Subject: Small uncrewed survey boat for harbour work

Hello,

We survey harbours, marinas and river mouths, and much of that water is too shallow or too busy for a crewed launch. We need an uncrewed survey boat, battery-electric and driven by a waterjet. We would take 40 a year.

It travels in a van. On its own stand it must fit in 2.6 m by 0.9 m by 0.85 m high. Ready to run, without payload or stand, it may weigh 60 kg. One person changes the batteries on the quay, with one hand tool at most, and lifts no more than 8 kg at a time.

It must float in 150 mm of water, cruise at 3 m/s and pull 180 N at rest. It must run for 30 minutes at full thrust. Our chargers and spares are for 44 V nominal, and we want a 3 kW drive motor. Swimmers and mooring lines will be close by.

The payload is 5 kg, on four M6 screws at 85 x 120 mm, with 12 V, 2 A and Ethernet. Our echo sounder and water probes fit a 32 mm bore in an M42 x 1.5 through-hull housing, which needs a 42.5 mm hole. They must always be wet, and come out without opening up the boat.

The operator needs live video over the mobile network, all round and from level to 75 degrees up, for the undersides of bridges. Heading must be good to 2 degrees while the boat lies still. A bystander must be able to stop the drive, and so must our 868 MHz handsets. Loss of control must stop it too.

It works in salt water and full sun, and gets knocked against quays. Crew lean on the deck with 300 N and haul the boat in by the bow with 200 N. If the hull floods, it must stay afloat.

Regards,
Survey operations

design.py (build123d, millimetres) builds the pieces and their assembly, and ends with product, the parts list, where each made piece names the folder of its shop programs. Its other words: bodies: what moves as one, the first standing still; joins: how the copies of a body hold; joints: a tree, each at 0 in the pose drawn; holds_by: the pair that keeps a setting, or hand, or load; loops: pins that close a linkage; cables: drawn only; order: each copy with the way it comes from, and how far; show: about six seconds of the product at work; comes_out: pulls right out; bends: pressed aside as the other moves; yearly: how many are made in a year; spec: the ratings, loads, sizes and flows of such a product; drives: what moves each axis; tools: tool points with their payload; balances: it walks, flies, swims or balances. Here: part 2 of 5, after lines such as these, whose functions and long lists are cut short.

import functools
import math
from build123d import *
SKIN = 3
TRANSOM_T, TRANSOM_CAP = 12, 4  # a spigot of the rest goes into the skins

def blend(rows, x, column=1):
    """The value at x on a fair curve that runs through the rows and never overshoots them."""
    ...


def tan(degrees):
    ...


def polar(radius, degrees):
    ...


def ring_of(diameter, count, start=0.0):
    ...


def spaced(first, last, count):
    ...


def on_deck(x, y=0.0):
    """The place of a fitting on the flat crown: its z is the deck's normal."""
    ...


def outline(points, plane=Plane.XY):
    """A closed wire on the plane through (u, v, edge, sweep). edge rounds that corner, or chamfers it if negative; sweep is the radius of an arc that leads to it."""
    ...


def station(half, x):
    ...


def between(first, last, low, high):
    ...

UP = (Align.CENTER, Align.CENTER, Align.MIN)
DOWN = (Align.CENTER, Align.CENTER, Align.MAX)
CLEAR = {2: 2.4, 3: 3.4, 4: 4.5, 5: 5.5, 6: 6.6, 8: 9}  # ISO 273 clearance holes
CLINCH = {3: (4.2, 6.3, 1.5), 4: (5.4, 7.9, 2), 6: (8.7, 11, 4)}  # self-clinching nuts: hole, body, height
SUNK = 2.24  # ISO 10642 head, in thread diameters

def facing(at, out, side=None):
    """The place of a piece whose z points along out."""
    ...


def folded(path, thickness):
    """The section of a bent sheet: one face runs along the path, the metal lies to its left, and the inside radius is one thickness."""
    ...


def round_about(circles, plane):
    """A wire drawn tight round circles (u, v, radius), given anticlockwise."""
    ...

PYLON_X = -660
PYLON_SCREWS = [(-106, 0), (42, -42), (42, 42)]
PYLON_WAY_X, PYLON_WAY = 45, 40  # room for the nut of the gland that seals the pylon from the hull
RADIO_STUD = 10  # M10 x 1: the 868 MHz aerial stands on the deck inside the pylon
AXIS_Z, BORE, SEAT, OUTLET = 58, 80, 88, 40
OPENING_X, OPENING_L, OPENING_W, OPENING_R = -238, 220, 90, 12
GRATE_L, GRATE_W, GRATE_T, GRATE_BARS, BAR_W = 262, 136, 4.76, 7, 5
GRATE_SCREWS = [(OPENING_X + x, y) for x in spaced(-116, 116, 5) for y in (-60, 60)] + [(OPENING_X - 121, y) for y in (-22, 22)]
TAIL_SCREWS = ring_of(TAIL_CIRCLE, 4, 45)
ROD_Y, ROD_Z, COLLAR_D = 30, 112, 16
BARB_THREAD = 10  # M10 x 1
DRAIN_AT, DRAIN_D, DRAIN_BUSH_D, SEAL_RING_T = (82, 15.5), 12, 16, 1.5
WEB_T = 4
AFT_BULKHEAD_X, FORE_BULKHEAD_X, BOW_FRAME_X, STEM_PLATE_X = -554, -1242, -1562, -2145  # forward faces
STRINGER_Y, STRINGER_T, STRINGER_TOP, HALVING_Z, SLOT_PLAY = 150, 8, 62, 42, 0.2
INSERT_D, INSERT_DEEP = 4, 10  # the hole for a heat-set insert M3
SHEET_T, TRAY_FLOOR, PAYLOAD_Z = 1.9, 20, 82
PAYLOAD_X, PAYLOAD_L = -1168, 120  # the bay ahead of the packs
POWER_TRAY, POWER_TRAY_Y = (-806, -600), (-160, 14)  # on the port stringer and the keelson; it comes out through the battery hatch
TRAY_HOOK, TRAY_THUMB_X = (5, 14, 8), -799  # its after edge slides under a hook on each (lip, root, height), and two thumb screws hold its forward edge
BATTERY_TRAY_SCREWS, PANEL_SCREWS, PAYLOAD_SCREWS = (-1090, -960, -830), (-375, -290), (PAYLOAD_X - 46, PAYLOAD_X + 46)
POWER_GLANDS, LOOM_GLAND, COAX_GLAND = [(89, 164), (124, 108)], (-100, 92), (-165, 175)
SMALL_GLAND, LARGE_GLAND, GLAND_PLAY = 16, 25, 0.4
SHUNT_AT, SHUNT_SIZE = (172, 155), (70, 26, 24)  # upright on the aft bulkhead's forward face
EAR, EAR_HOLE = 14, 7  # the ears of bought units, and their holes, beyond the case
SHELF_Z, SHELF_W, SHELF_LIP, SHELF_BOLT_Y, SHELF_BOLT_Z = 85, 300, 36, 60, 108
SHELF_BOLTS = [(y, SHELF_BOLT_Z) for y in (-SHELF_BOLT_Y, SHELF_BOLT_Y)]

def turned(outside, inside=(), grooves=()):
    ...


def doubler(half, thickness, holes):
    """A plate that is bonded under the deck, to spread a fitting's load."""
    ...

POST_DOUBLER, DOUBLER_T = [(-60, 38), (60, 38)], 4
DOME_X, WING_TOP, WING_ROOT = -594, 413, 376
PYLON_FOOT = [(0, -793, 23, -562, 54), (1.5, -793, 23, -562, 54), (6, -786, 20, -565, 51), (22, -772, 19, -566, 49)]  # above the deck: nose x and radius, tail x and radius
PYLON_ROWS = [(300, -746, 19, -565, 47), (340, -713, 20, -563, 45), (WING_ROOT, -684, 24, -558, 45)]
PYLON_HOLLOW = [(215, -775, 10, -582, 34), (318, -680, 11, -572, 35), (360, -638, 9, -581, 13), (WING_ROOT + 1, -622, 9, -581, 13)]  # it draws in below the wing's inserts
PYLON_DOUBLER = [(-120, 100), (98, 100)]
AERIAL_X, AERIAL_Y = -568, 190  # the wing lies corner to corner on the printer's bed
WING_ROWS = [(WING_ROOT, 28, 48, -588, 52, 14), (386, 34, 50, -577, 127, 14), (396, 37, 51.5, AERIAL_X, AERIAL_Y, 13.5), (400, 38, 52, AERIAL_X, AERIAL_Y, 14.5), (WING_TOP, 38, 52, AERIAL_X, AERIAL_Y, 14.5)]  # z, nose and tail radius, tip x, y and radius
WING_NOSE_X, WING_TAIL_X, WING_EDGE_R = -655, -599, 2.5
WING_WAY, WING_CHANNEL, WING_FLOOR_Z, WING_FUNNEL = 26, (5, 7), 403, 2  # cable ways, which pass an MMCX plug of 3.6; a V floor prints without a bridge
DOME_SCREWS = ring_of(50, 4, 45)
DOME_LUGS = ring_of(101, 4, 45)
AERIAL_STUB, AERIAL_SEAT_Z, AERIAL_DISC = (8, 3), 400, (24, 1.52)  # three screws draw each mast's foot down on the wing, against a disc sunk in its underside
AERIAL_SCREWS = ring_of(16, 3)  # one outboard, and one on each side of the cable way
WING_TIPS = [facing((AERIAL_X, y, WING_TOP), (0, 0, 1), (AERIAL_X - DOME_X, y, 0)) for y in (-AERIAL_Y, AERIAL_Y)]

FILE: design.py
WING_AT = Location((AERIAL_X, 0, WING_TOP), (0, 0, 45))
STROBE_AT, STROBE_D, STROBE_LEAN = (-549.5, 0, 258), 32, 6
TIE_AT, TIE_TILT, TIE_W, TIE_T = (-541, 0, 326), 15, 4.8, 1.3


def teardrop(plane, nose, nose_r, tail, tail_r):
    return round_about([(nose + nose_r, 0, nose_r), (tail - tail_r, 0, tail_r)], plane)


@functools.cache
def pylon_body():
    deck = Plane(on_deck(PYLON_X))
    foot = [teardrop(deck.offset(z), nose - PYLON_X, a, tail - PYLON_X, b) for z, nose, a, tail, b in PYLON_FOOT]
    rows = [teardrop(Plane.XY.offset(z), *row) for z, *row in PYLON_ROWS]
    return Solid.make_loft(foot, ruled=True).fuse(Solid.make_loft([foot[-1], *rows]))


def make_pylon():
    """Drawn on the deck's plane."""
    home = on_deck(PYLON_X).inverse()
    with BuildPart() as pylon:
        add(pylon_body().moved(home))
        add(Solid.make_loft([teardrop(Plane.XY.offset(z), *row) for z, *row in PYLON_HOLLOW], ruled=True).moved(home), mode=Mode.SUBTRACT)
        with Locations(*PYLON_SCREWS):
            Hole(3, 13)  # heat-set inserts M5
        with Locations(*[home * Pos(DOME_X + x, y, WING_ROOT) for x, y in DOME_SCREWS]):
            Hole(2.5, 11)  # heat-set inserts M4
    return pylon.part


def make_pylon_doubler():
    return doubler(PYLON_DOUBLER, DOUBLER_T, [*((at, CLEAR[5]) for at in PYLON_SCREWS), ((PYLON_WAY_X, 0), LARGE_GLAND + GLAND_PLAY), ((0, 0), RADIO_STUD + 1)])


def make_wing():
    home, socket = WING_AT.inverse(), AERIAL_STUB[0] / 2 + 0.1
    half, high = WING_CHANNEL[0] / 2, WING_CHANNEL[1]
    rows = [round_about([(WING_NOSE_X, 0, nose), (x, -y, tip), (WING_TAIL_X, 0, tail), (x, y, tip)], Plane.XY.offset(z)) for z, nose, tail, x, y, tip in WING_ROWS]
    with BuildPart() as wing:
        add(Solid.make_loft(rows[:3]).moved(home))
        add(Solid.make_loft(rows[2:], ruled=True).moved(home))
        fillet(wing.edges().group_by(Axis.Z)[-1], WING_EDGE_R)
        with Locations(home * Pos(DOME_X, 0, WING_TOP)):
            Hole(WING_WAY / 2)
            with Locations(*DOME_SCREWS):
                Hole(CLEAR[4] / 2)
            with Locations(*DOME_LUGS):
                Hole(INSERT_D / 2, INSERT_DEEP)
        with Locations(*[home * tip for tip in WING_TIPS]):
            Hole(socket, AERIAL_STUB[1])
            with Locations(*AERIAL_SCREWS):
                Hole(CLEAR[4] / 2)
            with Locations((0, 0, WING_FLOOR_Z - WING_TOP)):
                Cone(WING_FUNNEL / 2, socket, WING_TOP - WING_FLOOR_Z - AERIAL_STUB[1], align=UP, mode=Mode.SUBTRACT)
            with Locations((0, 0, AERIAL_SEAT_Z - WING_TOP)):
                Cylinder(AERIAL_DISC[0] / 2 + 0.2, AERIAL_SEAT_Z - WING_ROOT, align=DOWN, mode=Mode.SUBTRACT)
        for tip in WING_TIPS:
            with BuildSketch(Plane(home * tip * Pos(0, 0, WING_FLOOR_Z - WING_TOP) * Plane.YZ.location)):
                Polygon((0, 0), (half, half), (half, high), (-half, high), (-half, half), align=None)
            extrude(amount=-math.hypot(AERIAL_X - DOME_X, AERIAL_Y), mode=Mode.SUBTRACT)
    return wing.part


# ---- Satellite antennas: z = 0 is the wing's top
STALK_D, STALK_WALL, STALK_FROM, STALK_TO = 8, 1.5, 44, 172
FOOT_OUT = [(AERIAL_STUB[0], -AERIAL_STUB[1], -0.5), (AERIAL_STUB[0], 0), (24, 0, -0.3), (24, 14, 8), (14, 23)]
FOOT_IN = [(5, -AERIAL_STUB[1]), (5, 11), (9, 11), (9, 13), (10, 13), (10, 23)]
FOOT_TAP = (12, 13.5)  # thread and drill
FERRULE_THREAD = (10, 1, 15, 21)
FERRULE_OUT = [(10, 15, -0.7), (10, 23), (14, 23, -0.3), (14, 41, -1), (11, 41), (11, 59, -0.6)]
FERRULE_IN = [(5, 15), (5, STALK_FROM), (STALK_D + 0.1, STALK_FROM), (STALK_D + 0.1, 59)]
FERRULE_RELIEF = (8.4, 21, 2, 11)
CUP_FROM, CUP_TO, CUP_SEAT, GNSS_D, GNSS_H = 155, 204, 188, 27.5, 59
CUP_OUT = [(38, CUP_FROM, 1.5), (38, CUP_TO, 1.5)]
CUP_IN = [(STALK_D + 0.1, CUP_FROM), (STALK_D + 0.1, CUP_SEAT), (GNSS_D + 0.2, CUP_SEAT), (GNSS_D + 0.2, CUP_TO, -0.5)]
SMA_THREAD, JACK_L = (6.35, 0.706, CUP_SEAT, CUP_SEAT + 6), 12  # 1/4-36: the antenna screws on a jack, whose lead runs unbroken to the receiver
SHRINK = [(12.2, 41), (12.2, 59), (9.2, 64), (9.2, 85)]  # the sleeve over the stalk's joint


def make_aerial_foot():
    with BuildPart() as foot:
        add(turned(FOOT_OUT, FOOT_IN))
        with Locations(*AERIAL_SCREWS):
            Cylinder(2, FOOT_TAP[0], align=UP, mode=Mode.SUBTRACT)
            Cylinder(1.65, FOOT_TAP[1], align=UP, mode=Mode.SUBTRACT)
    return foot.part


def make_aerial_disc():
    with BuildPart() as disc:
        with BuildSketch():
            Circle(AERIAL_DISC[0] / 2)
            with Locations(*AERIAL_SCREWS):
                Circle(CLEAR[4] / 2, mode=Mode.SUBTRACT)
        extrude(amount=-AERIAL_DISC[1])
    return disc.part


def make_aerial_ferrule():
    return turned(FERRULE_OUT, FERRULE_IN, [FERRULE_RELIEF])


def make_aerial_stalk():
    return turned([(STALK_D, STALK_FROM), (STALK_D, STALK_TO)], [(STALK_D - 2 * STALK_WALL, STALK_FROM), (STALK_D - 2 * STALK_WALL, STALK_TO)])


def make_aerial_cup():
    return turned(CUP_OUT, CUP_IN)


# ---- Camera head: z = 0 is the wing's top
DOME_D, DOME_WALL, DOME_TOP, DOME_SEAT, DOME_LIP = 80, 2, 99, 21, 3
DOME_FLOOR, DOME_PILOT = 4, 88
DOME_BASE_OUT = [(66, 0, -0.5), (66, 10), (DOME_PILOT - 0.1, 12), (DOME_PILOT - 0.1, DOME_SEAT, -1), (75.8, DOME_SEAT), (75.8, 28, -0.8)]
DOME_BASE_IN = [(0, 0), (0, DOME_FLOOR), (60, DOME_FLOOR), (60, 13), (69, 19), (69, 28)]
DOME_GROOVE = (73.6, 23.5, 2, 77)
DOME_RING_D, DOME_LUG_R, DOME_LUG_Z, DOME_RING_TOP = 94, 4.5, 20, 27  # its four lugs stand on spacers, and are screwed to the wing
DOME_RING_OUT = [(DOME_RING_D, 12, -0.5), (DOME_RING_D, DOME_LUG_Z), (111, DOME_LUG_Z), (111, DOME_RING_TOP)]
DOME_RING_IN = [(DOME_PILOT, 12, -0.5), (DOME_PILOT, DOME_SEAT + DOME_LIP), (DOME_D + 0.4, DOME_SEAT + DOME_LIP), (DOME_D + 0.4, DOME_RING_TOP)]
PAN_MOTOR, PAN_BORE, PAN_SCREWS = (35, 16), 8, ring_of(20, 3, 30)
PAN_SOCKET, PAN_SOCKET_R, PAN_SOCKET_TURN, PAN_SOCKET_HOLE = (3, 6, 5), 9, 210, 7.5  # the pan motor's keyed socket reaches down through the floor
PAN_SOCKET_AT = polar(PAN_SOCKET_R, PAN_SOCKET_TURN)
SLIP_D, SLIP_L, SLIP_LEAD_IN = 7.9, 19, 0.3  # a capsule slip ring stands in the floor and in the pan motor's bore
SLIP_FLANGE, SLIP_SCREWS = (10, 5, 1.5), ring_of(14, 2, PAN_SOCKET_TURN - 90)  # across its middle, across its ears, thick
SLIP_ROTOR_D, SLIP_HEAD_D, SLIP_FLATS, SLIP_TOP = 6, 7.5, 4, 23
YOKE_SLOT = (12, SLIP_FLATS + 0.2)  # it turns the slip ring's rotor by the flats, and passes the plugs of its leads
TILT_MOTOR, TILT_Z, TILT_Y, TILT_SCREWS = (23, 12), 61, 26, ring_of(13, 2)
GIMBAL_T, YOKE_W, CAMERA_SIDE = 1.52, 26, 20
YOKE_Z = DOME_FLOOR + PAN_MOTOR[1]
YOKE_PATH = [(-15, YOKE_Z), (TILT_Y + GIMBAL_T, YOKE_Z), (TILT_Y + GIMBAL_T, TILT_Z + YOKE_W / 2)]  # y, z
CRADLE_PATH = [(CAMERA_SIDE / 2 + GIMBAL_T, -11), (CAMERA_SIDE / 2 + GIMBAL_T, TILT_Y - TILT_MOTOR[1]), (-11, TILT_Y - TILT_MOTOR[1])]  # x, y
CAMERA_SCREWS = [(-5, -5), (1, 5)]  # y, z


def make_dome_base():
    with BuildPart() as base:
        add(turned(DOME_BASE_OUT, DOME_BASE_IN, [DOME_GROOVE]))
        with Locations(*[(x, y, DOME_FLOOR) for x, y in DOME_SCREWS]):
            Hole(CLEAR[4] / 2, DOME_FLOOR)
        with Locations(*[facing((x, y, 0), (0, 0, -1)) for x, y in PAN_SCREWS]):
            Hole(CLEAR[2] / 2, DOME_FLOOR)
        with Locations(facing((0, 0, 0), (0, 0, -1))):
            CounterSinkHole(PAN_BORE / 2, PAN_BORE / 2 + SLIP_LEAD_IN, DOME_FLOOR, 90)
        with Locations(*[(x, y, DOME_FLOOR) for x, y in SLIP_SCREWS]):
            Hole(1, DOME_FLOOR)  # tapped M2
        with Locations((*PAN_SOCKET_AT, DOME_FLOOR)):
            Hole(PAN_SOCKET_HOLE / 2, DOME_FLOOR)
    return base.part


def dome_ring_plan():
    with BuildSketch() as plan:
        Circle(DOME_RING_D / 2)
        with Locations(*DOME_LUGS):
            Circle(DOME_LUG_R)
        fillet([v for v in plan.vertices() if abs(math.hypot(v.X, v.Y) - DOME_RING_D / 2) < 0.01 and abs(v.X * v.Y) > 1], 5)
    return plan.sketch


def make_dome_ring():
    with BuildPart() as ring:
        add(turned(DOME_RING_OUT, DOME_RING_IN))
        with BuildSketch():
            add(dome_ring_plan())
            with Locations(*DOME_LUGS):
                Circle(CLEAR[3] / 2, mode=Mode.SUBTRACT)
        extrude(amount=DOME_RING_TOP, mode=Mode.INTERSECT)
    return ring.part


def make_camera_yoke():
    with BuildPart() as yoke:
        with BuildSketch(Plane.YZ):
            add(folded(YOKE_PATH, GIMBAL_T))
        extrude(amount=YOKE_W / 2, both=True)
        fillet(yoke.edges().filter_by(Axis.Y).group_by(Axis.Z)[-1], YOKE_W / 2 - 1)
        fillet(yoke.edges().filter_by(Axis.Z).group_by(Axis.Y)[0], 6)
        with BuildSketch(Plane.XY.offset(YOKE_Z)):
            SlotOverall(*YOKE_SLOT, rotation=90)
        extrude(amount=GIMBAL_T, mode=Mode.SUBTRACT)
        with Locations((0, 0, YOKE_Z)):
            with Locations(*PAN_SCREWS):
                Hole(CLEAR[2] / 2, 3)
        with Locations(*[facing((x, TILT_Y, TILT_Z + z), (0, 1, 0)) for x, z in TILT_SCREWS]):
            Hole(CLEAR[2] / 2, 3)
    return yoke.part


def make_camera_cradle():
    """Its origin is where the pan and tilt axes cross."""
    with BuildPart() as cradle:
        with BuildSketch():
            add(folded(CRADLE_PATH, GIMBAL_T))
        extrude(amount=CAMERA_SIDE / 2, both=True)
        fillet(cradle.edges().filter_by(Axis.Y).group_by(Axis.X)[0], 4)
        with Locations(*[facing((z, CRADLE_PATH[1][1], x), (0, 1, 0)) for x, z in TILT_SCREWS]):
            Hole(CLEAR[2] / 2, 3)
        with Locations(*[facing((CRADLE_PATH[0][0], y, z), (1, 0, 0)) for y, z in CAMERA_SCREWS]):
            Hole(CLEAR[2] / 2, 3)
    return cradle.part


# ---- Intake
DUCT_X, RAMP, ROOF_R = -112, 32, 270  # the wear ring's shoulder; the ramp and its sweep into the bore
DUCT_ROWS = [(-370, 45, 12, 18, 5), (-300, 45, 14, 20, 5), (-200, 44, 28, 34, 5.5), (DUCT_X + 4, 41, 39, 47, 8)]  # x, half width, inside and outside corner, roof
CAST_HALF, CAST_DRAFT, CAST_STOCK, CAST_R, SOLE_T, SOLE_HALF, SOLE_FRONT = 49.5, 2, 2.5, 3, 11, 68, -370
SOLE_TOP = SKIN + SOLE_T
LIP = [(DUCT_X + 1, AXIS_Z), (-141, 9, 5), (-131, -8)]  # side view of the lip under the bore
AFT_BLOCK, BOSS_FOOT = 18, 22.5
BOSS_X, BOSS_T, BOSS_HALF, NECK_HALF, SHAFT_WAY, REGISTER, REGISTER_DEEP = -320, 14, 29, 17, 18, 32, 5
BELL_SCREWS = ring_of(58, 4, 45)
SERVO_X, BRIDGE_X, BRIDGE_L, BRIDGE_HALF, BRIDGE_FOOT = -215, -225, 70, 59, 84
BRIDGE_SCREWS = [(BRIDGE_X + x, y) for x in (-26, 26) for y in (-75, 75)]
TAP_DEEP, GRATE_TAP = 12, (7.5, 8.7)  # the grate's holes are blind: thread and drill
BOSS_GROOVE = (40, 2.7, 1.5)  # for an O-ring 38 x 2: mean diameter, width, depth


def roof(x):
    """Height of the duct's roof, and its slope."""
    run = min(max(DUCT_X - x, 0), polar(ROOF_R, RAMP)[1])
    drop = ROOF_R - math.sqrt(ROOF_R**2 - run**2)
    return AXIS_Z + BORE / 2 - drop - max(DUCT_X - x - run, 0) * tan(RAMP), run / (ROOF_R - drop)


def arch(x, half, top, corner, draft=0.0, foot=-70):
    """A section that stands on foot and is 2 x half wide at the shaft's height."""
    return station([(half + (AXIS_Z - foot) * tan(draft), foot, 0), (half + (AXIS_Z - top) * tan(draft), top, corner)], x)


def drafted(sketch, low, high):
    with BuildPart() as block:
        with BuildSketch(Plane.XY.offset(low)):
            add(sketch)
        extrude(amount=high - low, taper=CAST_DRAFT)
    return block.part


def root(solid, edge):
    """Whether an edge is a sharp inside corner."""
    middle = edge @ 0.5
    first, second = (face.normal_at(middle) for face in solid.faces() if any(edge.is_same(e) for e in face.edges()))
    return first.dot(second) < 0.95 and solid.is_inside(middle + (first - second).normalized() * 0.3)


@functools.cache
def intake_body():
    """The casting's outside, with stock on the sole and on both end faces."""
    low, top = SKIN - CAST_STOCK, AXIS_Z + BORE / 2 + DUCT_ROWS[-1][4]
    rows = [arch(x, CAST_HALF, roof(x)[0] + blend(DUCT_ROWS, x, 4) * math.hypot(1, roof(x)[1]), blend(DUCT_ROWS, x, 3), CAST_DRAFT) for x in spaced(SOLE_FRONT + 8, DUCT_X + 4, 12)]
    with BuildSketch() as sole:
        with Locations((SOLE_FRONT, 0)):
            RectangleRounded(20 - SOLE_FRONT, 2 * SOLE_HALF, 12, align=(Align.MIN, Align.CENTER))
        with Locations((BRIDGE_X, 0)):
            RectangleRounded(BRIDGE_L + 6, 2 * BRIDGE_FOOT + 2, 8)
    with BuildPart() as body:
        add(Solid.make_loft(rows))
        add(Solid.extrude(Face(rows[-1]), (10 - DUCT_X, 0, 0)))
        add(Solid.make_loft([arch(x, NECK_HALF, AXIS_Z + NECK_HALF, NECK_HALF - 2, CAST_DRAFT) for x in (BOSS_X + 5, -200)]))
        add(between(SOLE_FRONT - 10, 30, low + 1, 200), mode=Mode.INTERSECT)
        plate = [arch(x, BOSS_HALF, AXIS_Z + BOSS_HALF, 8, CAST_DRAFT, low + 1) for x in (BOSS_X - 10, BOSS_X + BOSS_T + 10)]
        block = [arch(x, CAST_HALF + 1.5, top + 1, 12, CAST_DRAFT, low + 1) for x in (-TRANSOM_T - AFT_BLOCK - 10, 10)]
        front = [(BOSS_X - CAST_STOCK - 2, low), (BOSS_X + BOSS_T + 3, low), (BOSS_X + BOSS_T, 100), (BOSS_X - CAST_STOCK + 0.5, 100)]
        back = [(-TRANSOM_T - AFT_BLOCK - 4, low), (5, low), (5, 120), (-TRANSOM_T - AFT_BLOCK, 120)]
        for sections, side in ((plate, front), (block, back)):
            add(Solid.make_loft(sections) & Solid.extrude(Face(outline(side, Plane.XZ.offset(-100))), (0, -200, 0)))
        add(drafted(sole.sketch, SKIN - 3, SOLE_TOP) & between(SOLE_FRONT - 10, 30, low, 200))
        with BuildSketch(Plane.XZ):
            Polygon((CAST_STOCK - TRANSOM_T + 3, -10), (50, -10), (50, 120), (CAST_STOCK - TRANSOM_T - 0.5, 120), align=None)
        extrude(amount=100, both=True, mode=Mode.SUBTRACT)
        fillet(body.faces().filter_by(Plane.XY).filter_by_position(Axis.Z, SOLE_TOP - 0.1, SOLE_TOP + 0.1).edges().filter_by(lambda e: root(body.part, e)), CAST_R)
        fillet(body.edges().filter_by(lambda e: BOSS_X + BOSS_T < e.center().X < BRIDGE_X and e.center().Z > 25 and root(body.part, e)), CAST_R)
    return body.part


@functools.cache
def duct():
    """The water's way from the opening in the sole to the wear ring."""
    with BuildPart() as way:
        add(Solid.make_loft([arch(x, blend(DUCT_ROWS, x), roof(x)[0] + 0.3, blend(DUCT_ROWS, x, 2)) for x in spaced(SOLE_FRONT + 4, DUCT_X + 1, 12)]))
        with BuildSketch(Plane.XZ):
            add(Face(outline([*LIP, (LIP[-1][0], -80), (0, -80), (0, AXIS_Z)])))
        extrude(amount=60, both=True, mode=Mode.SUBTRACT)
        with Locations(facing((-146, 0, AXIS_Z), (1, 0, 0))):
            Cylinder(BORE / 2 - 0.5, 40, align=UP)
    return way.part


def make_intake():
    with BuildPart() as intake:
        add(intake_body())
        add(between(SOLE_FRONT - 10, -TRANSOM_T, SKIN, 200), mode=Mode.INTERSECT)
        add(between(SOLE_FRONT, BOSS_X, BOSS_FOOT, 200), mode=Mode.SUBTRACT)
        add(duct(), mode=Mode.SUBTRACT)
        with Locations(facing((-TRANSOM_T, 0, AXIS_Z), (1, 0, 0), (0, 1, 0))):
            CounterSinkHole(SEAT / 2, SEAT / 2 + 1, -TRANSOM_T - DUCT_X, 90)
            with Locations(*TAIL_SCREWS):
                Cylinder(2.5, TAP_DEEP, align=DOWN, mode=Mode.SUBTRACT)
                Cylinder(2.1, TAP_DEEP + 2, align=DOWN, mode=Mode.SUBTRACT)
        with Locations(facing((BOSS_X, 0, AXIS_Z), (-1, 0, 0), (0, 1, 0))):
            Cylinder(REGISTER / 2, REGISTER_DEEP, align=DOWN, mode=Mode.SUBTRACT)
            Cylinder(SHAFT_WAY / 2, 95, align=DOWN, mode=Mode.SUBTRACT)
            add(turned([(BOSS_GROOVE[0] + BOSS_GROOVE[1], z) for z in (-BOSS_GROOVE[2], 0)], [(BOSS_GROOVE[0] - BOSS_GROOVE[1], z) for z in (-BOSS_GROOVE[2], 0)]), mode=Mode.SUBTRACT)
            with Locations(*BELL_SCREWS):
                Cylinder(2.5, TAP_DEEP - 1, align=DOWN, mode=Mode.SUBTRACT)
                Cylinder(2.1, TAP_DEEP + 0.5, align=DOWN, mode=Mode.SUBTRACT)
        with Locations(*[(x, y, SKIN) for x, y in GRATE_SCREWS]):
            Cylinder(2.5, GRATE_TAP[0], align=UP, mode=Mode.SUBTRACT)
            Cylinder(2.1, GRATE_TAP[1], align=UP, mode=Mode.SUBTRACT)
        with Locations(*[(x, y, SKIN) for x, y in BRIDGE_SCREWS]):
            Cylinder(2, SOLE_T + 1, align=UP, mode=Mode.SUBTRACT)
    return intake.part

def make_intake_grate():
    slot = (OPENING_W - GRATE_BARS * BAR_W) / (GRATE_BARS + 1)
    with BuildPart() as grate:
        with BuildSketch():
            with Locations((OPENING_X, 0)):
                RectangleRounded(GRATE_L, GRATE_W, 10)
                with GridLocations((OPENING_L + BAR_W) / 2, slot + BAR_W, 2, GRATE_BARS + 1):
                    SlotOverall((OPENING_L - BAR_W) / 2, slot, mode=Mode.SUBTRACT)
        extrude(amount=GRATE_T)
        with Locations(*[(x, y, GRATE_T) for x, y in GRATE_SCREWS]):
            CounterSinkHole(CLEAR[5] / 2, SUNK * 2.5, counter_sink_angle=90)
    return grate.part


# ---- Pump and drive line: each piece's z is the boat's x, its x is up and its y is to port ahead of the transom
JET_AT = facing((0, 0, AXIS_Z), (1, 0, 0), (0, 0, 1))
SLIP = SEAT - 0.06
STATOR_FROM, STATOR_TO, HUB_D = -64, -28, 40
VANES, VANE_FROM, VANE_TO, VANE_BLEND = 7, -63, -29, 1.5
VANE_INLET, VANE_MEAN_R = 52, 31  # each vane meets the impeller's swirl at this angle on this radius, and turns it straight on an arc
VANE_WIDTHS = [(0, 4), (0.3, 8), (1, 5)]  # share of its length, and degrees of the circle that it fills there
BEARING_D, BEARING_W, JOURNAL = 28, 8, 12  # 6001
SEAL_D, SEAL_W, SEAL_TRACK, SEAL_LAND = 25, 6, 15, 22  # pressure seals in pairs, with grease between their lips
SEAL_FREE, SEAL_LIP = 25.2, 14  # its rubber jacket and its lip before fitting
LEAD_IN, WEEP_D = (13.8, 2), 2.5  # the taper over which the lips go on: diameter, length
HUB_BEARING_X, THRUST_BEARING_X = -50, -340
DOWEL_D, DOWEL_L, DOWEL_AT = 2, 8, (41.9, 0)
WEAR_FROM = DUCT_X + 0.4  # end float, so that the tail's flange always seats; a dowel stops the ring from turning
WEAR_OUT, WEAR_IN = [(SLIP, WEAR_FROM, -0.8), (SLIP, STATOR_FROM, -0.3)], [(BORE, WEAR_FROM, -1), (BORE, STATOR_FROM)]
STATOR_OUT = [(SLIP, STATOR_FROM, -0.6), (SLIP, STATOR_TO, -0.3)]
CONE_THREAD, CONE_RING_SEAT = (30, 1, STATOR_TO - 10, STATOR_TO - 3.2), (34, 1.2)  # the cone's shoulder squeezes an O-ring 30 x 1.5 in the hub's mouth: diameter, depth
HUB_SEALS_TO, STATOR_RELIEF = STATOR_FROM + 2 * SEAL_W, (30.4, STATOR_TO - 12.5, 2, 27)
STATOR_IN = [(SEAL_D, STATOR_FROM, -0.5), (SEAL_D, HUB_SEALS_TO), (SEAL_LAND, HUB_SEALS_TO), (SEAL_LAND, HUB_BEARING_X - 0.5), (BEARING_D, HUB_BEARING_X - 0.5), (BEARING_D, STATOR_RELIEF[1] - 1.3), (28.9, STATOR_RELIEF[1]),
             (30, STATOR_RELIEF[1]), (30, STATOR_TO - CONE_RING_SEAT[1]), (CONE_RING_SEAT[0], STATOR_TO - CONE_RING_SEAT[1]), (CONE_RING_SEAT[0], STATOR_TO)]
CONE_TIP, CONE_KEY, CONE_KEY_DEEP = 16, 6, 8  # a hexagon key in its tip screws it home from aft
CONE_OUT = [(30, CONE_THREAD[2], -0.7), (30, STATOR_TO), (HUB_D, STATOR_TO), (11, CONE_TIP, 0, 110)]
CONE_IN = [(21, CONE_THREAD[2]), (21, -22), (0, -22), (0, CONE_TIP)]
CONE_RELIEF = (28.4, CONE_THREAD[3], 2, 31)
IMPELLER_D, IMPELLER_HUB, IMPELLER_FROM, IMPELLER_TO = 79.4, 38, -106, -66
BLADES, PITCH, BLADE_WRAP, BLADE_FROM, BLADE_T, BLADE_EDGE, BLADE_ROOT = 3, 72, 108, -92, 3.8, 1.6, 2.2
KEY_W, KEY_SUNK, KEYWAY_TO = 4, 2.5, 7.8  # DIN 6885 for a 12 shaft
KEYS = [(-86, 20), (-354, 12)]  # middle, length
NUT_X, RELIEF_L, SHAFT_END = -38, 3, -24.5
SHAFT_THREAD, CENTRE_D = (10, 1.5, NUT_X, SHAFT_END), 3
SHAFT_OUT = [(JOURNAL, -362, -0.6), (JOURNAL, THRUST_BEARING_X + BEARING_W), (LEAD_IN[0], THRUST_BEARING_X + BEARING_W), (SEAL_TRACK, THRUST_BEARING_X + BEARING_W + LEAD_IN[1]), (SEAL_TRACK, -312), (16, -311), (16, IMPELLER_FROM, -0.3), (JOURNAL, IMPELLER_FROM), (JOURNAL, NUT_X - RELIEF_L, -0.3), (10, NUT_X - RELIEF_L), (10, SHAFT_END, -1)]
SHAFT_GROOVES = [(11.5, THRUST_BEARING_X - 1.1, 1.1, 13), (7.8, NUT_X - RELIEF_L, RELIEF_L, 11), (9.6, -61, 2, 13)]  # circlip, thread relief, and the O-ring that keeps the keyway's water from under the sleeve
SPACER_OUT, SPACER_IN = ([(d, HUB_BEARING_X + BEARING_W), (d, NUT_X)] for d in (16.5, JOURNAL + 0.02))  # bridges the thread's relief
SLEEVE_OUT, SLEEVE_IN = [(SEAL_TRACK, IMPELLER_TO, -0.3), (SEAL_TRACK, HUB_BEARING_X - LEAD_IN[1]), (LEAD_IN[0], HUB_BEARING_X)], [(JOURNAL + 0.02, IMPELLER_TO, -0.4), (JOURNAL + 0.02, HUB_BEARING_X)]
HOUSING_D, BELL_WALL_X, BELL_END, MOTOR_X = 70, -346, -392, -398
HOUSING_OUT = [(HOUSING_D - 0.04, THRUST_BEARING_X, -0.6), (HOUSING_D - 0.04, BOSS_X, -0.5), (REGISTER - 0.04, BOSS_X), (REGISTER - 0.04, BOSS_X + 4, -0.5)]
HULL_SEALS_FROM, WEEP_X = BOSS_X + 4 - 2 * SEAL_W, THRUST_BEARING_X + BEARING_W + 2  # what passes the seals runs out below, short of the bearing
HOUSING_IN = [(BEARING_D, THRUST_BEARING_X, -0.4), (BEARING_D, THRUST_BEARING_X + BEARING_W), (SEAL_LAND, THRUST_BEARING_X + BEARING_W), (SEAL_LAND, HULL_SEALS_FROM), (SEAL_D, HULL_SEALS_FROM), (SEAL_D, BOSS_X + 4, -0.5)]
BELL_OUT = [(98, BELL_END, -0.5), (98, BELL_END + 8, -0.5), (76, BELL_END + 8, 1), (76, THRUST_BEARING_X + 3, -0.5)]
BELL_IN = [(HOUSING_D, BELL_END, -0.5), (HOUSING_D, BELL_WALL_X), (24, BELL_WALL_X), (24, THRUST_BEARING_X), (HOUSING_D, THRUST_BEARING_X), (HOUSING_D, THRUST_BEARING_X + 3, -0.5)]
BELL_WINDOW = 12
PLATE_SCREWS, MOTOR_SCREWS, MOTOR_PILOT = ring_of(86, 4, 45), ring_of(30, 4, 45), 20
PLATE_OUT = [(98, MOTOR_X, -0.5), (98, BELL_END, -0.5), (HOUSING_D - 0.04, BELL_END), (HOUSING_D - 0.04, BELL_END + 3, -0.5)]
PLATE_IN = [(MOTOR_PILOT, MOTOR_X, -0.4), (MOTOR_PILOT, BELL_END + 3)]
PIVOT_X, BALL_R, BALL_FLAT, TAIL_FLANGE, TAIL_END, TAIL_NECK = 66, 27, 26.2, 8, 80, 50
FLANGE_ROUND, FLANGE_SQUARE, PICKUP_X, PICKUP_FLAT = 94, 84, 19, 32.5
TAIL_OUT = [(SLIP, STATOR_TO, -0.6), (SLIP, 0), (115, 0), (115, TAIL_FLANGE), (68, TAIL_FLANGE, 2), (68, 28, 3), (TAIL_NECK, 52, 3), (TAIL_NECK, PIVOT_X - math.sqrt(BALL_R**2 - TAIL_NECK**2 / 4)), (2 * math.sqrt(BALL_R**2 - (TAIL_END - PIVOT_X) ** 2), TAIL_END, 0, BALL_R)]
TAIL_IN = [(BORE, STATOR_TO), (56, 10, 40), (44, 45, 60), (OUTLET, 70, 60), (OUTLET, TAIL_END)]
TAIL_GROOVE = (84.8, -20, 2.5, 90)
ANODE_D, ANODE_L, ANODE_NECK, ANODE_SEAT = 20, 30, (16, 3), 9  # zinc, on a bare flat opposite the cooling tap
NOZZLE_OUT = [(72, -8), (72, 14, 4), (45, 27, 6), (45, 80, -0.5)]  # from the pivot
NOZZLE_IN = [(55, -8), (55, 8, 6), (OUTLET + 1, 24, 10), (OUTLET + 1, 80, -0.5)]
NOZZLE_LUG, NOZZLE_CHEEK, NOZZLE_FLAT, BUSH_D, TILLER_T = 7.5, 4, 35, 8, 2.66
SHOULDER = [Vector(0, d / 2, z) for d, z, _ in NOZZLE_OUT[1:3]]
FLUSH_PORT = facing(SHOULDER[0] + (SHOULDER[1] - SHOULDER[0]) * 0.6, (SHOULDER[0] - SHOULDER[1]).cross(Vector(-1, 0, 0)), (1, 0, 0))  # a screw on the bell's port shoulder; sand is rinsed from the ball through its hole
TILLER_SEAT, TILLER_SCREWS = NOZZLE_FLAT - TILLER_T, [(10, -6), (10, 6)]  # aft of the pivot, across
STEER = 30
ROD_D, ROD_END_H, ROD_THREAD = 4, 20, 8
ROD_L = PIVOT_X - SERVO_X - 2 * (ROD_END_H - ROD_THREAD)
COLLAR_OUT = [(COLLAR_D - 0.1, -TRANSOM_T, -0.5), (COLLAR_D - 0.1, 0), (19, 0), (19, 2, -0.3), (15, 2), (15, 7, -0.5)]
COLLAR_IN = [(13, -TRANSOM_T), (13, 7)]
DRAIN_BUSH_OUT = [(22, -TRANSOM_T - 2, -0.4), (22, -TRANSOM_T), (DRAIN_BUSH_D - 0.1, -TRANSOM_T), (DRAIN_BUSH_D - 0.1, 0)]
DRAIN_BUSH_IN = [(DRAIN_D, -TRANSOM_T - 2), (DRAIN_D, 0)]
HORN_Z = ROD_Z - 4
SERVO_Z = HORN_Z + 14.6  # the underside of the bridge's top; the servo hangs output down
SERVO_CASE, SERVO_EARS, SERVO_HOLES = (40.4, 20), 54.5, [(x, y) for x in (-34.85, 14.65) for y in (-5, 5)]  # standard servo
BRIDGE_PATH = [(-BRIDGE_FOOT, SOLE_TOP), (-BRIDGE_HALF, SOLE_TOP), (-BRIDGE_HALF, SERVO_Z), (BRIDGE_HALF, SERVO_Z), (BRIDGE_HALF, SOLE_TOP), (BRIDGE_FOOT, SOLE_TOP)]


def make_wear_ring():
    with BuildPart() as ring:
        add(turned(WEAR_OUT, WEAR_IN))
        with Locations((*DOWEL_AT, STATOR_FROM)):
            Hole(DOWEL_D / 2 + 0.05, DOWEL_L / 2 + 1)
    return ring.part


def vane_face(share):
    """The angles of a vane's back and of its face, at a share of its length."""
    sine = math.sin(math.radians(VANE_INLET))
    face = -math.degrees((VANE_TO - VANE_FROM) / sine * (1 - math.sqrt(1 - (sine * (1 - share)) ** 2)) / VANE_MEAN_R)
    return face - blend(VANE_WIDTHS, share), face


def vane_strip(section):
    """A loft along a vane; section gives its outline between two angles."""
    return Solid.make_loft([outline(section(*vane_face(share)), Plane.XY.offset(VANE_FROM + share * (VANE_TO - VANE_FROM))) for share in spaced(0, 1, 11)])


def vane_section(back, face):
    """It flares into the hub and into the ring."""
    hub, ring, sweep = HUB_D / 2 - 0.5, BORE / 2 + 0.5, -1.6 * VANE_BLEND
    inner, outer = (math.degrees(VANE_BLEND / r) for r in (hub, ring))
    side = lambda angle, way: [polar(hub, angle + way * inner), polar(hub + VANE_BLEND + 1, angle), polar(ring - VANE_BLEND - 1, angle), polar(ring, angle + way * outer)]
    return [(*p, 0, sweep * (k % 2)) for k, p in enumerate(side(back, -1) + side(face, 1)[::-1])]


def stator_blank(stock=0.0):
    with BuildPart() as blank:
        add(sleeve(BORE, SLIP + 2 * stock, STATOR_FROM - stock, STATOR_TO + stock))
        add(turned([(HUB_D, STATOR_FROM - stock), (HUB_D, STATOR_TO + stock)]))
        with PolarLocations(0, VANES):
            add(vane_strip(vane_section))
    return blank.part


def make_stator():
    with BuildPart() as stator:
        add(turned(STATOR_OUT, [(BORE, STATOR_FROM), (BORE, STATOR_TO)]))
        add(turned([(HUB_D, STATOR_FROM), (HUB_D, STATOR_TO)], STATOR_IN, [STATOR_RELIEF]))
        with PolarLocations(0, VANES):
            add(vane_strip(vane_section))
        with Locations((*DOWEL_AT, STATOR_TO), (*DOWEL_AT, STATOR_FROM)):
            Hole(DOWEL_D / 2, DOWEL_L / 2 + 1)
    return stator.part


def make_tail_cone():
    with BuildPart() as cone:
        add(turned(CONE_OUT, CONE_IN, [CONE_RELIEF]))
        with Locations((0, 0, CONE_TIP)):
            Hole(CONE_KEY / 2 - 0.05, CONE_KEY_DEEP + 2)
        with BuildSketch(Plane.XY.offset(CONE_TIP)):
            RegularPolygon(CONE_KEY / 2, 6, major_radius=False)
        extrude(amount=-CONE_KEY_DEEP, mode=Mode.SUBTRACT)
    return cone.part


def blade_strip(angles, section):
    """A left-handed helical strip; section gives its (r, z) outline at an angle."""
    return Solid.make_loft([outline(section(a), Plane.XZ.rotated((0, 0, -a))) for a in angles])


def blade_z(angle):
    return BLADE_FROM + PITCH * angle / 360


def blade_section(angle):
    """It flares into the hub."""
    half = (BLADE_EDGE + (BLADE_T - BLADE_EDGE) * math.sin(math.pi * angle / BLADE_WRAP)) / 2
    low, high, foot, tip = blade_z(angle) - half, blade_z(angle) + half, IMPELLER_HUB / 2 - 0.6, IMPELLER_D / 2 + 3
    return [(foot, low - BLADE_ROOT), (foot + BLADE_ROOT, low, 0, -1.1 * BLADE_ROOT), (tip, low), (tip, high), (foot + BLADE_ROOT, high), (foot, high + BLADE_ROOT, 0, -1.1 * BLADE_ROOT)]


def impeller_blank(stock=0.0):
    with BuildPart() as blank:
        with PolarLocations(0, BLADES):
            add(blade_strip(spaced(0, BLADE_WRAP, 13), blade_section))
        with Locations((0, 0, IMPELLER_FROM)):
            Cylinder(IMPELLER_D / 2 + stock, IMPELLER_TO - IMPELLER_FROM, align=UP, mode=Mode.INTERSECT)
        add(turned([(19 - 2 * stock, IMPELLER_FROM - stock), (IMPELLER_HUB, IMPELLER_FROM + 9.5, 3), (IMPELLER_HUB, IMPELLER_TO + stock)]))
    return blank.part


def make_impeller():
    with BuildPart() as impeller:
        add(impeller_blank())
        with BuildSketch(Plane.XY.offset(IMPELLER_FROM)):
            Circle(JOURNAL / 2 + 0.01)
            Rectangle(KEYWAY_TO, KEY_W, align=(Align.MIN, Align.CENTER))
        extrude(amount=IMPELLER_TO - IMPELLER_FROM, mode=Mode.SUBTRACT)
    return impeller.part


def key_seat(middle):
    return Plane((JOURNAL / 2 - KEY_SUNK, 0, middle), x_dir=(0, 0, 1), z_dir=(1, 0, 0))


def make_pump_shaft():
    with BuildPart() as shaft:
        add(turned(SHAFT_OUT, grooves=SHAFT_GROOVES))
        with Locations(facing((0, 0, SHAFT_OUT[0][1]), (0, 0, 1)), facing((0, 0, SHAFT_OUT[-1][1]), (0, 0, -1))):
            Cone(CENTRE_D / 2, 0, CENTRE_D / 2 / tan(30), align=UP, mode=Mode.SUBTRACT)
        for middle, length in KEYS:
            with BuildSketch(key_seat(middle)):
                SlotOverall(length, KEY_W)
            extrude(amount=KEY_W, mode=Mode.SUBTRACT)
    return shaft.part


def make_seal_sleeve():
    return turned(SLEEVE_OUT, SLEEVE_IN)


def make_nut_spacer():
    return turned(SPACER_OUT, SPACER_IN)


def make_bearing_housing():
    with BuildPart() as housing:
        add(turned(HOUSING_OUT, HOUSING_IN))
        with Locations(*[(x, y, BOSS_X) for x, y in BELL_SCREWS]):
            Hole(CLEAR[5] / 2, BOSS_X - THRUST_BEARING_X)
        with Locations(facing((0, 0, WEEP_X), (-1, 0, 0))):
            Cylinder(WEEP_D / 2, HOUSING_D, align=UP, mode=Mode.SUBTRACT)
    return housing.part


def make_bell_housing():
    with BuildPart() as bell:
        add(turned(BELL_OUT, BELL_IN))
        with Locations(*[(x, y, THRUST_BEARING_X) for x, y in BELL_SCREWS]):
            Hole(CLEAR[5] / 2, 7)
        with Locations(*[(x, y, BELL_END) for x, y in PLATE_SCREWS]):
            Hole(2.5, 9)
        with Locations(facing((0, 0, KEYS[1][0]), (1, 0, 0))):
            Hole(BELL_WINDOW / 2, 50)  # reaches the coupling's set screw, and drains a weeping seal
    return bell.part


def make_motor_plate():
    with BuildPart() as plate:
        add(turned(PLATE_OUT, PLATE_IN))
        for places, d in ((PLATE_SCREWS, 5), (MOTOR_SCREWS, 4)):
            with Locations(*[(x, y, MOTOR_X) for x, y in places]):
                Hole(CLEAR[d] / 2, 10)
    return plate.part


def tail_flange():
    with BuildSketch() as flange:
        RectangleRounded(FLANGE_SQUARE, FLANGE_SQUARE, FLANGE_SQUARE / 2 - TAIL_SCREWS[0][0])
        Circle(FLANGE_ROUND / 2)
        fillet([v for v in flange.vertices() if abs(math.hypot(v.X, v.Y) - FLANGE_ROUND / 2) < 0.01 and abs(v.X * v.Y) > 1], 10)
    return flange.sketch


def make_pump_tail():
    with BuildPart() as tail:
        add(turned(TAIL_OUT, TAIL_IN, [TAIL_GROOVE]))
        with BuildSketch(Plane.XY.offset(STATOR_TO)):
            add(tail_flange())
        extrude(amount=TAIL_END - STATOR_TO, mode=Mode.INTERSECT)
        with Locations(*TAIL_SCREWS):
            Hole(CLEAR[5] / 2, TAIL_FLANGE + 1)
        with Locations((*DOWEL_AT, STATOR_TO)):
            Hole(DOWEL_D / 2 + 0.05, DOWEL_L / 2 + 1)
        with Locations(*[facing((side * BALL_FLAT, 0, PIVOT_X), (side, 0, 0)) for side in (-1, 1)]):
            Cylinder(10, 3, align=UP, mode=Mode.SUBTRACT)
            Hole(2.5, 9)
        with Locations(facing((0, PICKUP_FLAT, PICKUP_X), (0, 1, 0))):
            Cylinder(8.4, 4, align=UP, mode=Mode.SUBTRACT)
            Hole(BARB_THREAD / 2, 10)  # cooling water tap
        with Locations(facing((0, -PICKUP_FLAT, PICKUP_X), (0, -1, 0))):
            Cylinder(8.4, 4, align=UP, mode=Mode.SUBTRACT)
            Hole(2.5, 10)  # the anode's screw
    return tail.part


def nozzle_relief(side):
    """What is cut from the bell beside its lugs so that it can swing, as (aft, across)."""
    return [(-12, 0), (-NOZZLE_LUG, 0), (-NOZZLE_LUG, side * NOZZLE_LUG * 0.8, 5), (NOZZLE_CHEEK, side * 13, 7), (NOZZLE_CHEEK, side * 40), (-12, side * 40)]


def make_steering_nozzle():
    with BuildPart() as nozzle:
        add(turned(NOZZLE_OUT, NOZZLE_IN))
        with BuildSketch(Plane.ZY):
            add([Face(outline(nozzle_relief(side)[::side])) for side in (-1, 1)])
        extrude(amount=40, both=True, mode=Mode.SUBTRACT)
        with Locations(facing((TILLER_SEAT, 0, 0), (1, 0, 0)), facing((-NOZZLE_FLAT, 0, 0), (-1, 0, 0))):
            Box(60, 60, 5, align=UP, mode=Mode.SUBTRACT)
            Hole(BUSH_D / 2, 9)
        with Locations(*[facing((TILLER_SEAT, y, z), (1, 0, 0)) for z, y in TILLER_SCREWS]):
            Hole(1.5, 8)
        with Locations(FLUSH_PORT):
            Hole(2, 10)
    return nozzle.part


def make_tiller():
    with BuildPart() as tiller:
        with BuildSketch():
            add(Face(round_about([(0, -ROD_Y, 5.5), *((x, y, 5) for x, y in TILLER_SCREWS), (0, ROD_Y, 5.5), (0, 0, 7.5)], Plane.XY)))
            Circle(BUSH_D / 2 + 0.1, mode=Mode.SUBTRACT)
            with Locations(*TILLER_SCREWS, (0, -ROD_Y), (0, ROD_Y)):
                Circle(CLEAR[3] / 2, mode=Mode.SUBTRACT)
        extrude(amount=TILLER_T)
    return tiller.part


def make_pushrod():
    return turned([(ROD_D, 0, -0.4), (ROD_D, ROD_L, -0.4)])


def make_boot_collar():
    return turned(COLLAR_OUT, COLLAR_IN)


def make_drain_bush():
    return turned(DRAIN_BUSH_OUT, DRAIN_BUSH_IN)


def make_servo_bridge():
    with BuildPart() as bridge:
        with BuildSketch(Plane.YZ.offset(BRIDGE_X)):
            add(folded(BRIDGE_PATH, SHEET_T))
        extrude(amount=BRIDGE_L / 2, both=True)
        fillet(bridge.edges().filter_by(Axis.Z).filter_by(lambda e: abs(e.center().Y) > BRIDGE_FOOT - 1), 4)
        with BuildSketch(Plane.XY.offset(SERVO_Z)):
            with Locations((SERVO_X, 0)):
                with Locations((-10.1, 0)):
                    RectangleRounded(SERVO_CASE[0] + 0.5, SERVO_CASE[1] + 0.5, 1)
                with Locations(*SERVO_HOLES):
                    Circle(CLINCH[3][0] / 2)
                with GridLocations(0, 2 * ROD_Y, 1, 2):
                    Circle(5)  # the rods' pivot screws go in through these
        extrude(amount=SHEET_T, mode=Mode.SUBTRACT)
        with Locations(*[(x, y, SOLE_TOP) for x, y in BRIDGE_SCREWS]):
            Hole(CLEAR[4] / 2, 3)
    return bridge.part


# ---- Trays and the power box
PACK, PACK_X, TRAY_HALF, TRAY_DRAIN = (130, 250, 110), (-1030, -884), 160, 16
CLAMP_X, CLAMP_W, CLAMP_T = sum(PACK_X) / 2, 56, 3.04
PAD, PAD_SQUEEZED, SKID_Y = (250, 36, 5), 3.4, 70  # two more clamps lie on their backs under the packs, as skids
PACK_PLAY, CLAMP_POST = 0.3, (15, 3, CLAMP_T + PACK[2] + PAD_SQUEEZED)  # the tube between the packs: outside, wall, length
WELL = PACK[1] / 2 + PACK_PLAY + SHEET_T
PACK_TOP, TRAY_TOP = TRAY_FLOOR + SHEET_T + CLAMP_T + PACK[2], STRINGER_TOP + SHEET_T
BATTERY_TRAY_L = 290
BATTERY_TRAY_PATH = [(-TRAY_HALF, STRINGER_TOP), (-WELL, STRINGER_TOP), (-WELL, TRAY_FLOOR), (WELL, TRAY_FLOOR), (WELL, STRINGER_TOP), (TRAY_HALF, STRINGER_TOP)]
CLAMP_HALF = (PACK_X[1] - PACK_X[0] + PACK[0]) / 2 + PACK_PLAY
CLAMP_PATH = [(-CLAMP_HALF, -18), (-CLAMP_HALF, 0), (CLAMP_HALF, 0), (CLAMP_HALF, -18)]
SHELF_PATH = [(BOW_FRAME_X + WEB_T, SHELF_Z + SHELF_LIP), (BOW_FRAME_X + WEB_T, SHELF_Z), (FORE_BULKHEAD_X, SHELF_Z), (FORE_BULKHEAD_X, SHELF_Z + SHELF_LIP)]
PANEL_X, PANEL_L, PANEL_HALF, PANEL_Z = sum(PANEL_SCREWS) / 2, 124, 138, 116  # the switchgear lies under the aft hatch, over the coupling
PANEL_PATH = [(-TRAY_HALF, STRINGER_TOP), (-PANEL_HALF, STRINGER_TOP), (-PANEL_HALF, PANEL_Z), (PANEL_HALF, PANEL_Z), (PANEL_HALF, STRINGER_TOP), (TRAY_HALF, STRINGER_TOP)]
PAYLOAD_LIP, PAYLOAD_PATTERN = 18, (85, 120)  # four M6 nuts hold an instrument
PAYLOAD_WINDOW = (62, -102, 66)  # width, and y of its ends: the echo sounder, and the pump with its outlet and clip, lift out through it
PAYLOAD_PATH = [(PAYLOAD_X + side * PAYLOAD_L / 2, PAYLOAD_Z + z) for side, z in ((-1, PAYLOAD_LIP), (-1, 0), (1, 0), (1, PAYLOAD_LIP))]
PAYLOAD_NUTS = [(PAYLOAD_X + a * PAYLOAD_PATTERN[0] / 2, b * PAYLOAD_PATTERN[1] / 2) for a in (-1, 1) for b in (-1, 1)]
CHARGE_SOCKET = ((PANEL_X - 8, 120), (60, 28, 40), [(-22, 0), (-8, 0)])  # bought units: place, case, and the covered terminals on top
ISOLATOR = ((PANEL_X, 72), (80, 56, 40), [(-30, 17), (-30, -17)])
FEED_FUSE = ((PANEL_X + 22, 30), (30, 16, 18), [(-8, 0), (8, 0)])
FUSE = ((PANEL_X, 0), (80, 30, 40), [(-30, 0), (30, 0)])
CONTACTOR = ((PANEL_X + 8, -50), (64, 56, 40), [(22, 17), (-20, 17), (-20, -17)])
PRECHARGE_FUSE = ((PANEL_X + 8, -94), *FEED_FUSE[1:])
SHUNT = (SHUNT_AT, SHUNT_SIZE, [(-22, 0), (22, 0), (0, 0)])  # battery stud, load stud, data
PAYLOAD_SOCKET = ((PAYLOAD_X, -122), (60, 28, 24), [(20, 0), (-20, 0)])
COMPUTER = ((-1385, -85), (100, 100, 42), [(38, -36), (38, -12), (38, 12), (38, 36), (-38, 36), (-38, -36), (-38, 0)])
ROUTER = ((-1385, 85), (100, 90, 30), [(38, -30), (38, -10), (0, -30), (-20, -30)])
AUTOPILOT = ((-1490, 0), (80, 45, 24), [(28, -12), (28, 12), (-28, -12), (-28, 12)])
GNSS = ((-1505, -85), (56, 50, 20), [(16, -14), (16, 0), (-13, 12)])
RADIO = ((-1505, 85), (50, 35, 15), [(-13, -6), (13, 6), (13, -8)])
JUNCTION = ((-1283, 0), (30, 130, 22), [(0, y) for y in (-38, -22, 0, 22, 44, -55)])
SWITCHGEAR, AVIONICS = [CHARGE_SOCKET, ISOLATOR, FEED_FUSE, FUSE, CONTACTOR, PRECHARGE_FUSE], [COMPUTER, ROUTER, AUTOPILOT, GNSS, RADIO, JUNCTION]
SHELF_LAND, SHELF_WINDOWS = 9, [((-1375, 0), (110, 48)), *(((-1288, y), (64, 60)) for y in (-102, 102))]  # it is cut away under each unit except the junction box, but for a land, and between them
BOX_AT, BOX, BOX_WALL, BOX_POST = (-704, -65), (168, 148, 50), 3, 11  # a frame, bedded on the tray
BOX_SOCKET_X, BOX_SOCKET_Z = (-30, 20), LOOM_GLAND[1] - TRAY_TOP  # of the forward and the aft loom, in its starboard wall
BOX_EARS = [(side * (BOX[0] / 2 + EAR_HOLE), side * 32) for side in (-1, 1)]
LID_SCREWS = [(x * (BOX[0] - BOX_POST) / 2, y * (BOX[1] - BOX_POST) / 2) for x in (-1, 1) for y in (-1, 1)]
BOX_LID_T, GASKET_T, GASKET_W, LID_STOP = SHEET_T, 3, 5, (7, 2)  # the lid is screwed down by hand on four stops
BOARD_STANDOFF = 5
BOARD, BOARD_AT = (140, 116, 1.6), (-2, -4, BOARD_STANDOFF - SHEET_T)
BOARD_HOLES = [(-66, 0), (-18, 0), *((x, y) for x in (-66, 66) for y in (-54, 54))]
CONVERTER_X, HEAT_PAD = -42, (38, 108, 3.5)  # the board presses it on the tray, which sheds the converters' heat


def ear_holes(units):
    return [(x + side * (size[0] / 2 + EAR_HOLE), y) for (x, y), size, _ in units for side in (-1, 1)]


POWER_TRAY_NUTS, TRAY_THUMBS = [(BOX_AT[0] + x, BOX_AT[1] + y) for x, y in BOX_EARS], [(TRAY_THUMB_X, y) for y in (-STRINGER_Y, 0)]
BOARD_POSTS = [(BOX_AT[0] + BOARD_AT[0] + x, BOX_AT[1] + BOARD_AT[1] + y) for x, y in BOARD_HOLES]


def make_battery_tray():
    with BuildPart() as tray:
        with BuildSketch(Plane.YZ.offset(CLAMP_X)):
            add(folded(BATTERY_TRAY_PATH, SHEET_T))
        extrude(amount=BATTERY_TRAY_L / 2, both=True)
        fillet(tray.edges().filter_by(Axis.Z).filter_by(lambda e: abs(e.center().Y) > STRINGER_Y), 5)
        with Locations(*[(x, y, STRINGER_TOP) for x in BATTERY_TRAY_SCREWS for y in (-STRINGER_Y, STRINGER_Y)]):
            Hole(2, 3)
        with Locations((CLAMP_X, 0, TRAY_FLOOR)):
            with GridLocations(0, SKID_Y, 1, 3):
                Hole(CLINCH[6][0] / 2, 3)
            with GridLocations(PACK_X[1] - PACK_X[0], SKID_Y / 2, 2, 2):
                Hole(TRAY_DRAIN / 2, 3)  # drains the tray, between the skids
    return tray.part


def make_battery_clamp():
    with BuildPart() as clamp:
        with BuildSketch(Plane.XZ):
            add(folded(CLAMP_PATH, CLAMP_T))
        extrude(amount=CLAMP_W / 2, both=True)
        fillet(clamp.edges().filter_by(Axis.X).group_by(Axis.Z)[0], 3)
        Hole(CLEAR[6] / 2, 4)
    return clamp.part


def make_clamp_pad():
    with BuildPart() as pad:
        with BuildSketch():
            RectangleRounded(*PAD[:2], 4)
            Circle(CLAMP_POST[0] / 2 + 1, mode=Mode.SUBTRACT)
        extrude(amount=-PAD[2])
    return pad.part


def make_clamp_post():
    outside, wall, length = CLAMP_POST
    return turned([(outside, 0), (outside, length)], [(outside - 2 * wall, 0), (outside - 2 * wall, length)])


def make_power_tray():
    with BuildPart() as tray:
        with BuildSketch():
            with Locations((sum(POWER_TRAY) / 2, sum(POWER_TRAY_Y) / 2)):
                RectangleRounded(POWER_TRAY[1] - POWER_TRAY[0], POWER_TRAY_Y[1] - POWER_TRAY_Y[0], 4)
            for places, d in ((TRAY_THUMBS, 4), (POWER_TRAY_NUTS, CLINCH[4][0]), (BOARD_POSTS, CLINCH[3][0])):
                with Locations(*places):
                    Circle(d / 2, mode=Mode.SUBTRACT)
        extrude(amount=SHEET_T)
    return tray.part


def make_switch_panel():
    with BuildPart() as panel:
        with BuildSketch(Plane.YZ.offset(PANEL_X)):
            add(folded(PANEL_PATH, SHEET_T))
        extrude(amount=PANEL_L / 2, both=True)
        fillet(panel.edges().filter_by(Axis.Z).filter_by(lambda e: abs(e.center().Y) > STRINGER_Y), 5)
        with Locations(*[(x, y, STRINGER_TOP) for x in PANEL_SCREWS for y in (-STRINGER_Y, STRINGER_Y)]):
            Hole(2, 3)
        with Locations(*[(x, y, PANEL_Z) for x, y in ear_holes(SWITCHGEAR)]):
            Hole(CLINCH[4][0] / 2, 3)
    return panel.part


def make_payload_tray():
    width, port, starboard = PAYLOAD_WINDOW
    with BuildPart() as tray:
        with BuildSketch(Plane.XZ):
            add(folded(PAYLOAD_PATH, SHEET_T))
        extrude(amount=TRAY_HALF, both=True)
        fillet(tray.edges().filter_by(Axis.X).group_by(Axis.Z)[-1], 6)
        with BuildSketch(Plane.XY.offset(PAYLOAD_Z)):
            with Locations((PAYLOAD_X, (port + starboard) / 2)):
                SlotOverall(starboard - port, width, rotation=90)
            for places, d in (([(x, y) for x in PAYLOAD_SCREWS for y in (-STRINGER_Y, STRINGER_Y)], 4), (ear_holes([PAYLOAD_SOCKET]), CLINCH[4][0]), (PAYLOAD_NUTS, CLINCH[6][0])):
                with Locations(*places):
                    Circle(d / 2)
        extrude(amount=SHEET_T, mode=Mode.SUBTRACT)
    return tray.part


def make_electronics_shelf():
    with BuildPart() as shelf:
        with BuildSketch(Plane.XZ):
            add(folded(SHELF_PATH, SHEET_T))
        extrude(amount=SHELF_W / 2, both=True)
        fillet(shelf.edges().filter_by(Axis.X).group_by(Axis.Z)[-1], 6)
        with Locations(*[(x, y, SHELF_Z) for x, y in ear_holes(AVIONICS)]):
            Hole(CLINCH[4][0] / 2, 3)
        with BuildSketch(Plane.XY.offset(SHELF_Z)):
            for at, size in [*((at, [length - 2 * SHELF_LAND for length in size[:2]]) for at, size, _ in AVIONICS[:-1]), *SHELF_WINDOWS]:
                with Locations(at):
                    RectangleRounded(*size, 6)
        extrude(amount=SHEET_T, mode=Mode.SUBTRACT)
        with Locations(*[facing((x, y, z), (1, 0, 0)) for x in (SHELF_PATH[0][0], SHELF_PATH[-1][0]) for y, z in SHELF_BOLTS]):
            Hole(CLEAR[4] / 2, 3)
    return shelf.part


def box_room(wall):
    with BuildSketch() as room:
        Rectangle(BOX[0] - 2 * wall, BOX[1] - 2 * wall)
        with Locations(*LID_SCREWS):
            Rectangle(BOX_POST + 0.5, BOX_POST + 0.5, mode=Mode.SUBTRACT)
        fillet(room.vertices(), 2)
    return room.sketch


BOX_SOCKETS = [facing((x, BOX[1] / 2, BOX_SOCKET_Z), (0, 1, 0), (-1, 0, 0)) for x in BOX_SOCKET_X]


def make_power_box():
    with BuildPart() as box:
        with BuildSketch():
            RectangleRounded(*BOX[:2], 5)
        extrude(amount=BOX[2])
        with BuildSketch():
            with Locations(*BOX_EARS):
                SlotOverall(2 * EAR + 2, 16, mode=Mode.ADD)
            Rectangle(BOX[0] + 2 * EAR, BOX[1], mode=Mode.INTERSECT)
        extrude(amount=BOX_WALL)
        with BuildSketch():
            add(box_room(BOX_WALL))
        extrude(amount=BOX[2], mode=Mode.SUBTRACT)
        with Locations(*[(x, y, BOX[2] + LID_STOP[1]) for x, y in LID_SCREWS]):
            Cylinder(LID_STOP[0] / 2, LID_STOP[1], align=DOWN)
            Hole(INSERT_D / 2, INSERT_DEEP)
        with Locations(*BOX_EARS):
            Hole(CLEAR[4] / 2, BOX_WALL + 1)
        with Locations(*BOX_SOCKETS):
            Hole((LARGE_GLAND + GLAND_PLAY) / 2, BOX_WALL + 1)
    return box.part


def box_cover(holes):
    with BuildSketch() as cover:
        RectangleRounded(*BOX[:2], 5)
        with Locations(*LID_SCREWS):
            Circle(holes / 2, mode=Mode.SUBTRACT)
    return cover.sketch


def make_power_box_lid():
    with BuildPart() as lid:
        with BuildSketch():
            add(box_cover(CLEAR[3]))
        extrude(amount=BOX_LID_T)
    return lid.part


def make_power_box_gasket():
    with BuildPart() as gasket:
        with BuildSketch():
            add(box_cover(LID_STOP[0] + 0.2))
            add(box_room(GASKET_W), mode=Mode.SUBTRACT)
        extrude(amount=GASKET_T)
    return gasket.part


def make_power_board():
    with BuildPart() as board:
        with BuildSketch():
            Rectangle(*BOARD[:2])
            with Locations(*BOARD_HOLES):
                Circle(1.6, mode=Mode.SUBTRACT)
        extrude(amount=BOARD[2])
    return board.part


# ---- Standard parts
CAP_HEAD = {2: (3.8, 1.5), 3: (5.5, 2.5), 4: (7, 3), 5: (8.5, 4), 6: (10, 5)}  # ISO 4762: head, key
LOCK_NUT = {4: (7, 3.2, 5), 8: (13, 6.8, 9.2), 10: (16, 8.4, 11.4)}  # ISO 10511: flats, hexagon, height
BEARING_RACE = 17.1


def socketed(outside, key, deep):
    with BuildPart() as screw:
        add(turned(outside))
        with BuildSketch(Plane.XY.offset(outside[-1][1])):
            RegularPolygon(key / 2, 6, major_radius=False)
        extrude(amount=-deep, mode=Mode.SUBTRACT)
    return screw.part


def hexagonal(flats, low, high, bore, outside=()):
    with BuildPart() as piece:
        with BuildSketch(Plane.XY.offset(low)):
            RegularPolygon(flats / 2, 6, major_radius=False)
        extrude(amount=high - low)
        if outside:
            add(turned(outside))
        if bore:
            Hole(bore / 2)
    return piece.part


def sleeve(bore, outside, low, high):
    return turned([(outside, low), (outside, high)], [(bore, low), (bore, high)])


def cap_screw(d, length):
    head, key = CAP_HEAD[d]
    return socketed([(d, -length, -d / 10), (d, 0), (head, 0), (head, d, -d / 10)], key, d / 2)


def sunk_screw(d, length):
    return socketed([(d, -length, -d / 10), (d, (1 - SUNK) * d / 2), (SUNK * d, 0)], CAP_HEAD[d - 1][1], d / 2)


def shoulder_screw(shoulder, length, d, thread, head, height):
    return socketed([(d, -thread, -0.3), (d, 0), (shoulder, 0), (shoulder, length), (head, length), (head, length + height, -0.3)], shoulder / 2, height / 2)


def lock_nut(d):
    flats, hexagon, height = LOCK_NUT[d]
    return hexagonal(flats, 0, hexagon, d, [(0.94 * flats, hexagon), (0.94 * flats, height, d / 8)])


def clinch_nut(d):
    shank, body, height = CLINCH[d]
    return turned([(shank, -0.9), (shank, 0), (body, 0), (body, height)], [(d, -0.9), (d, height)])


def o_ring(bore, cord):
    with BuildPart() as ring:
        Torus((bore + cord) / 2, cord / 2)
    return ring.part


def parallel_key(length):
    with BuildPart() as key:
        with BuildSketch():
            SlotOverall(length, KEY_W)
        extrude(amount=KEY_W)
    return key.part
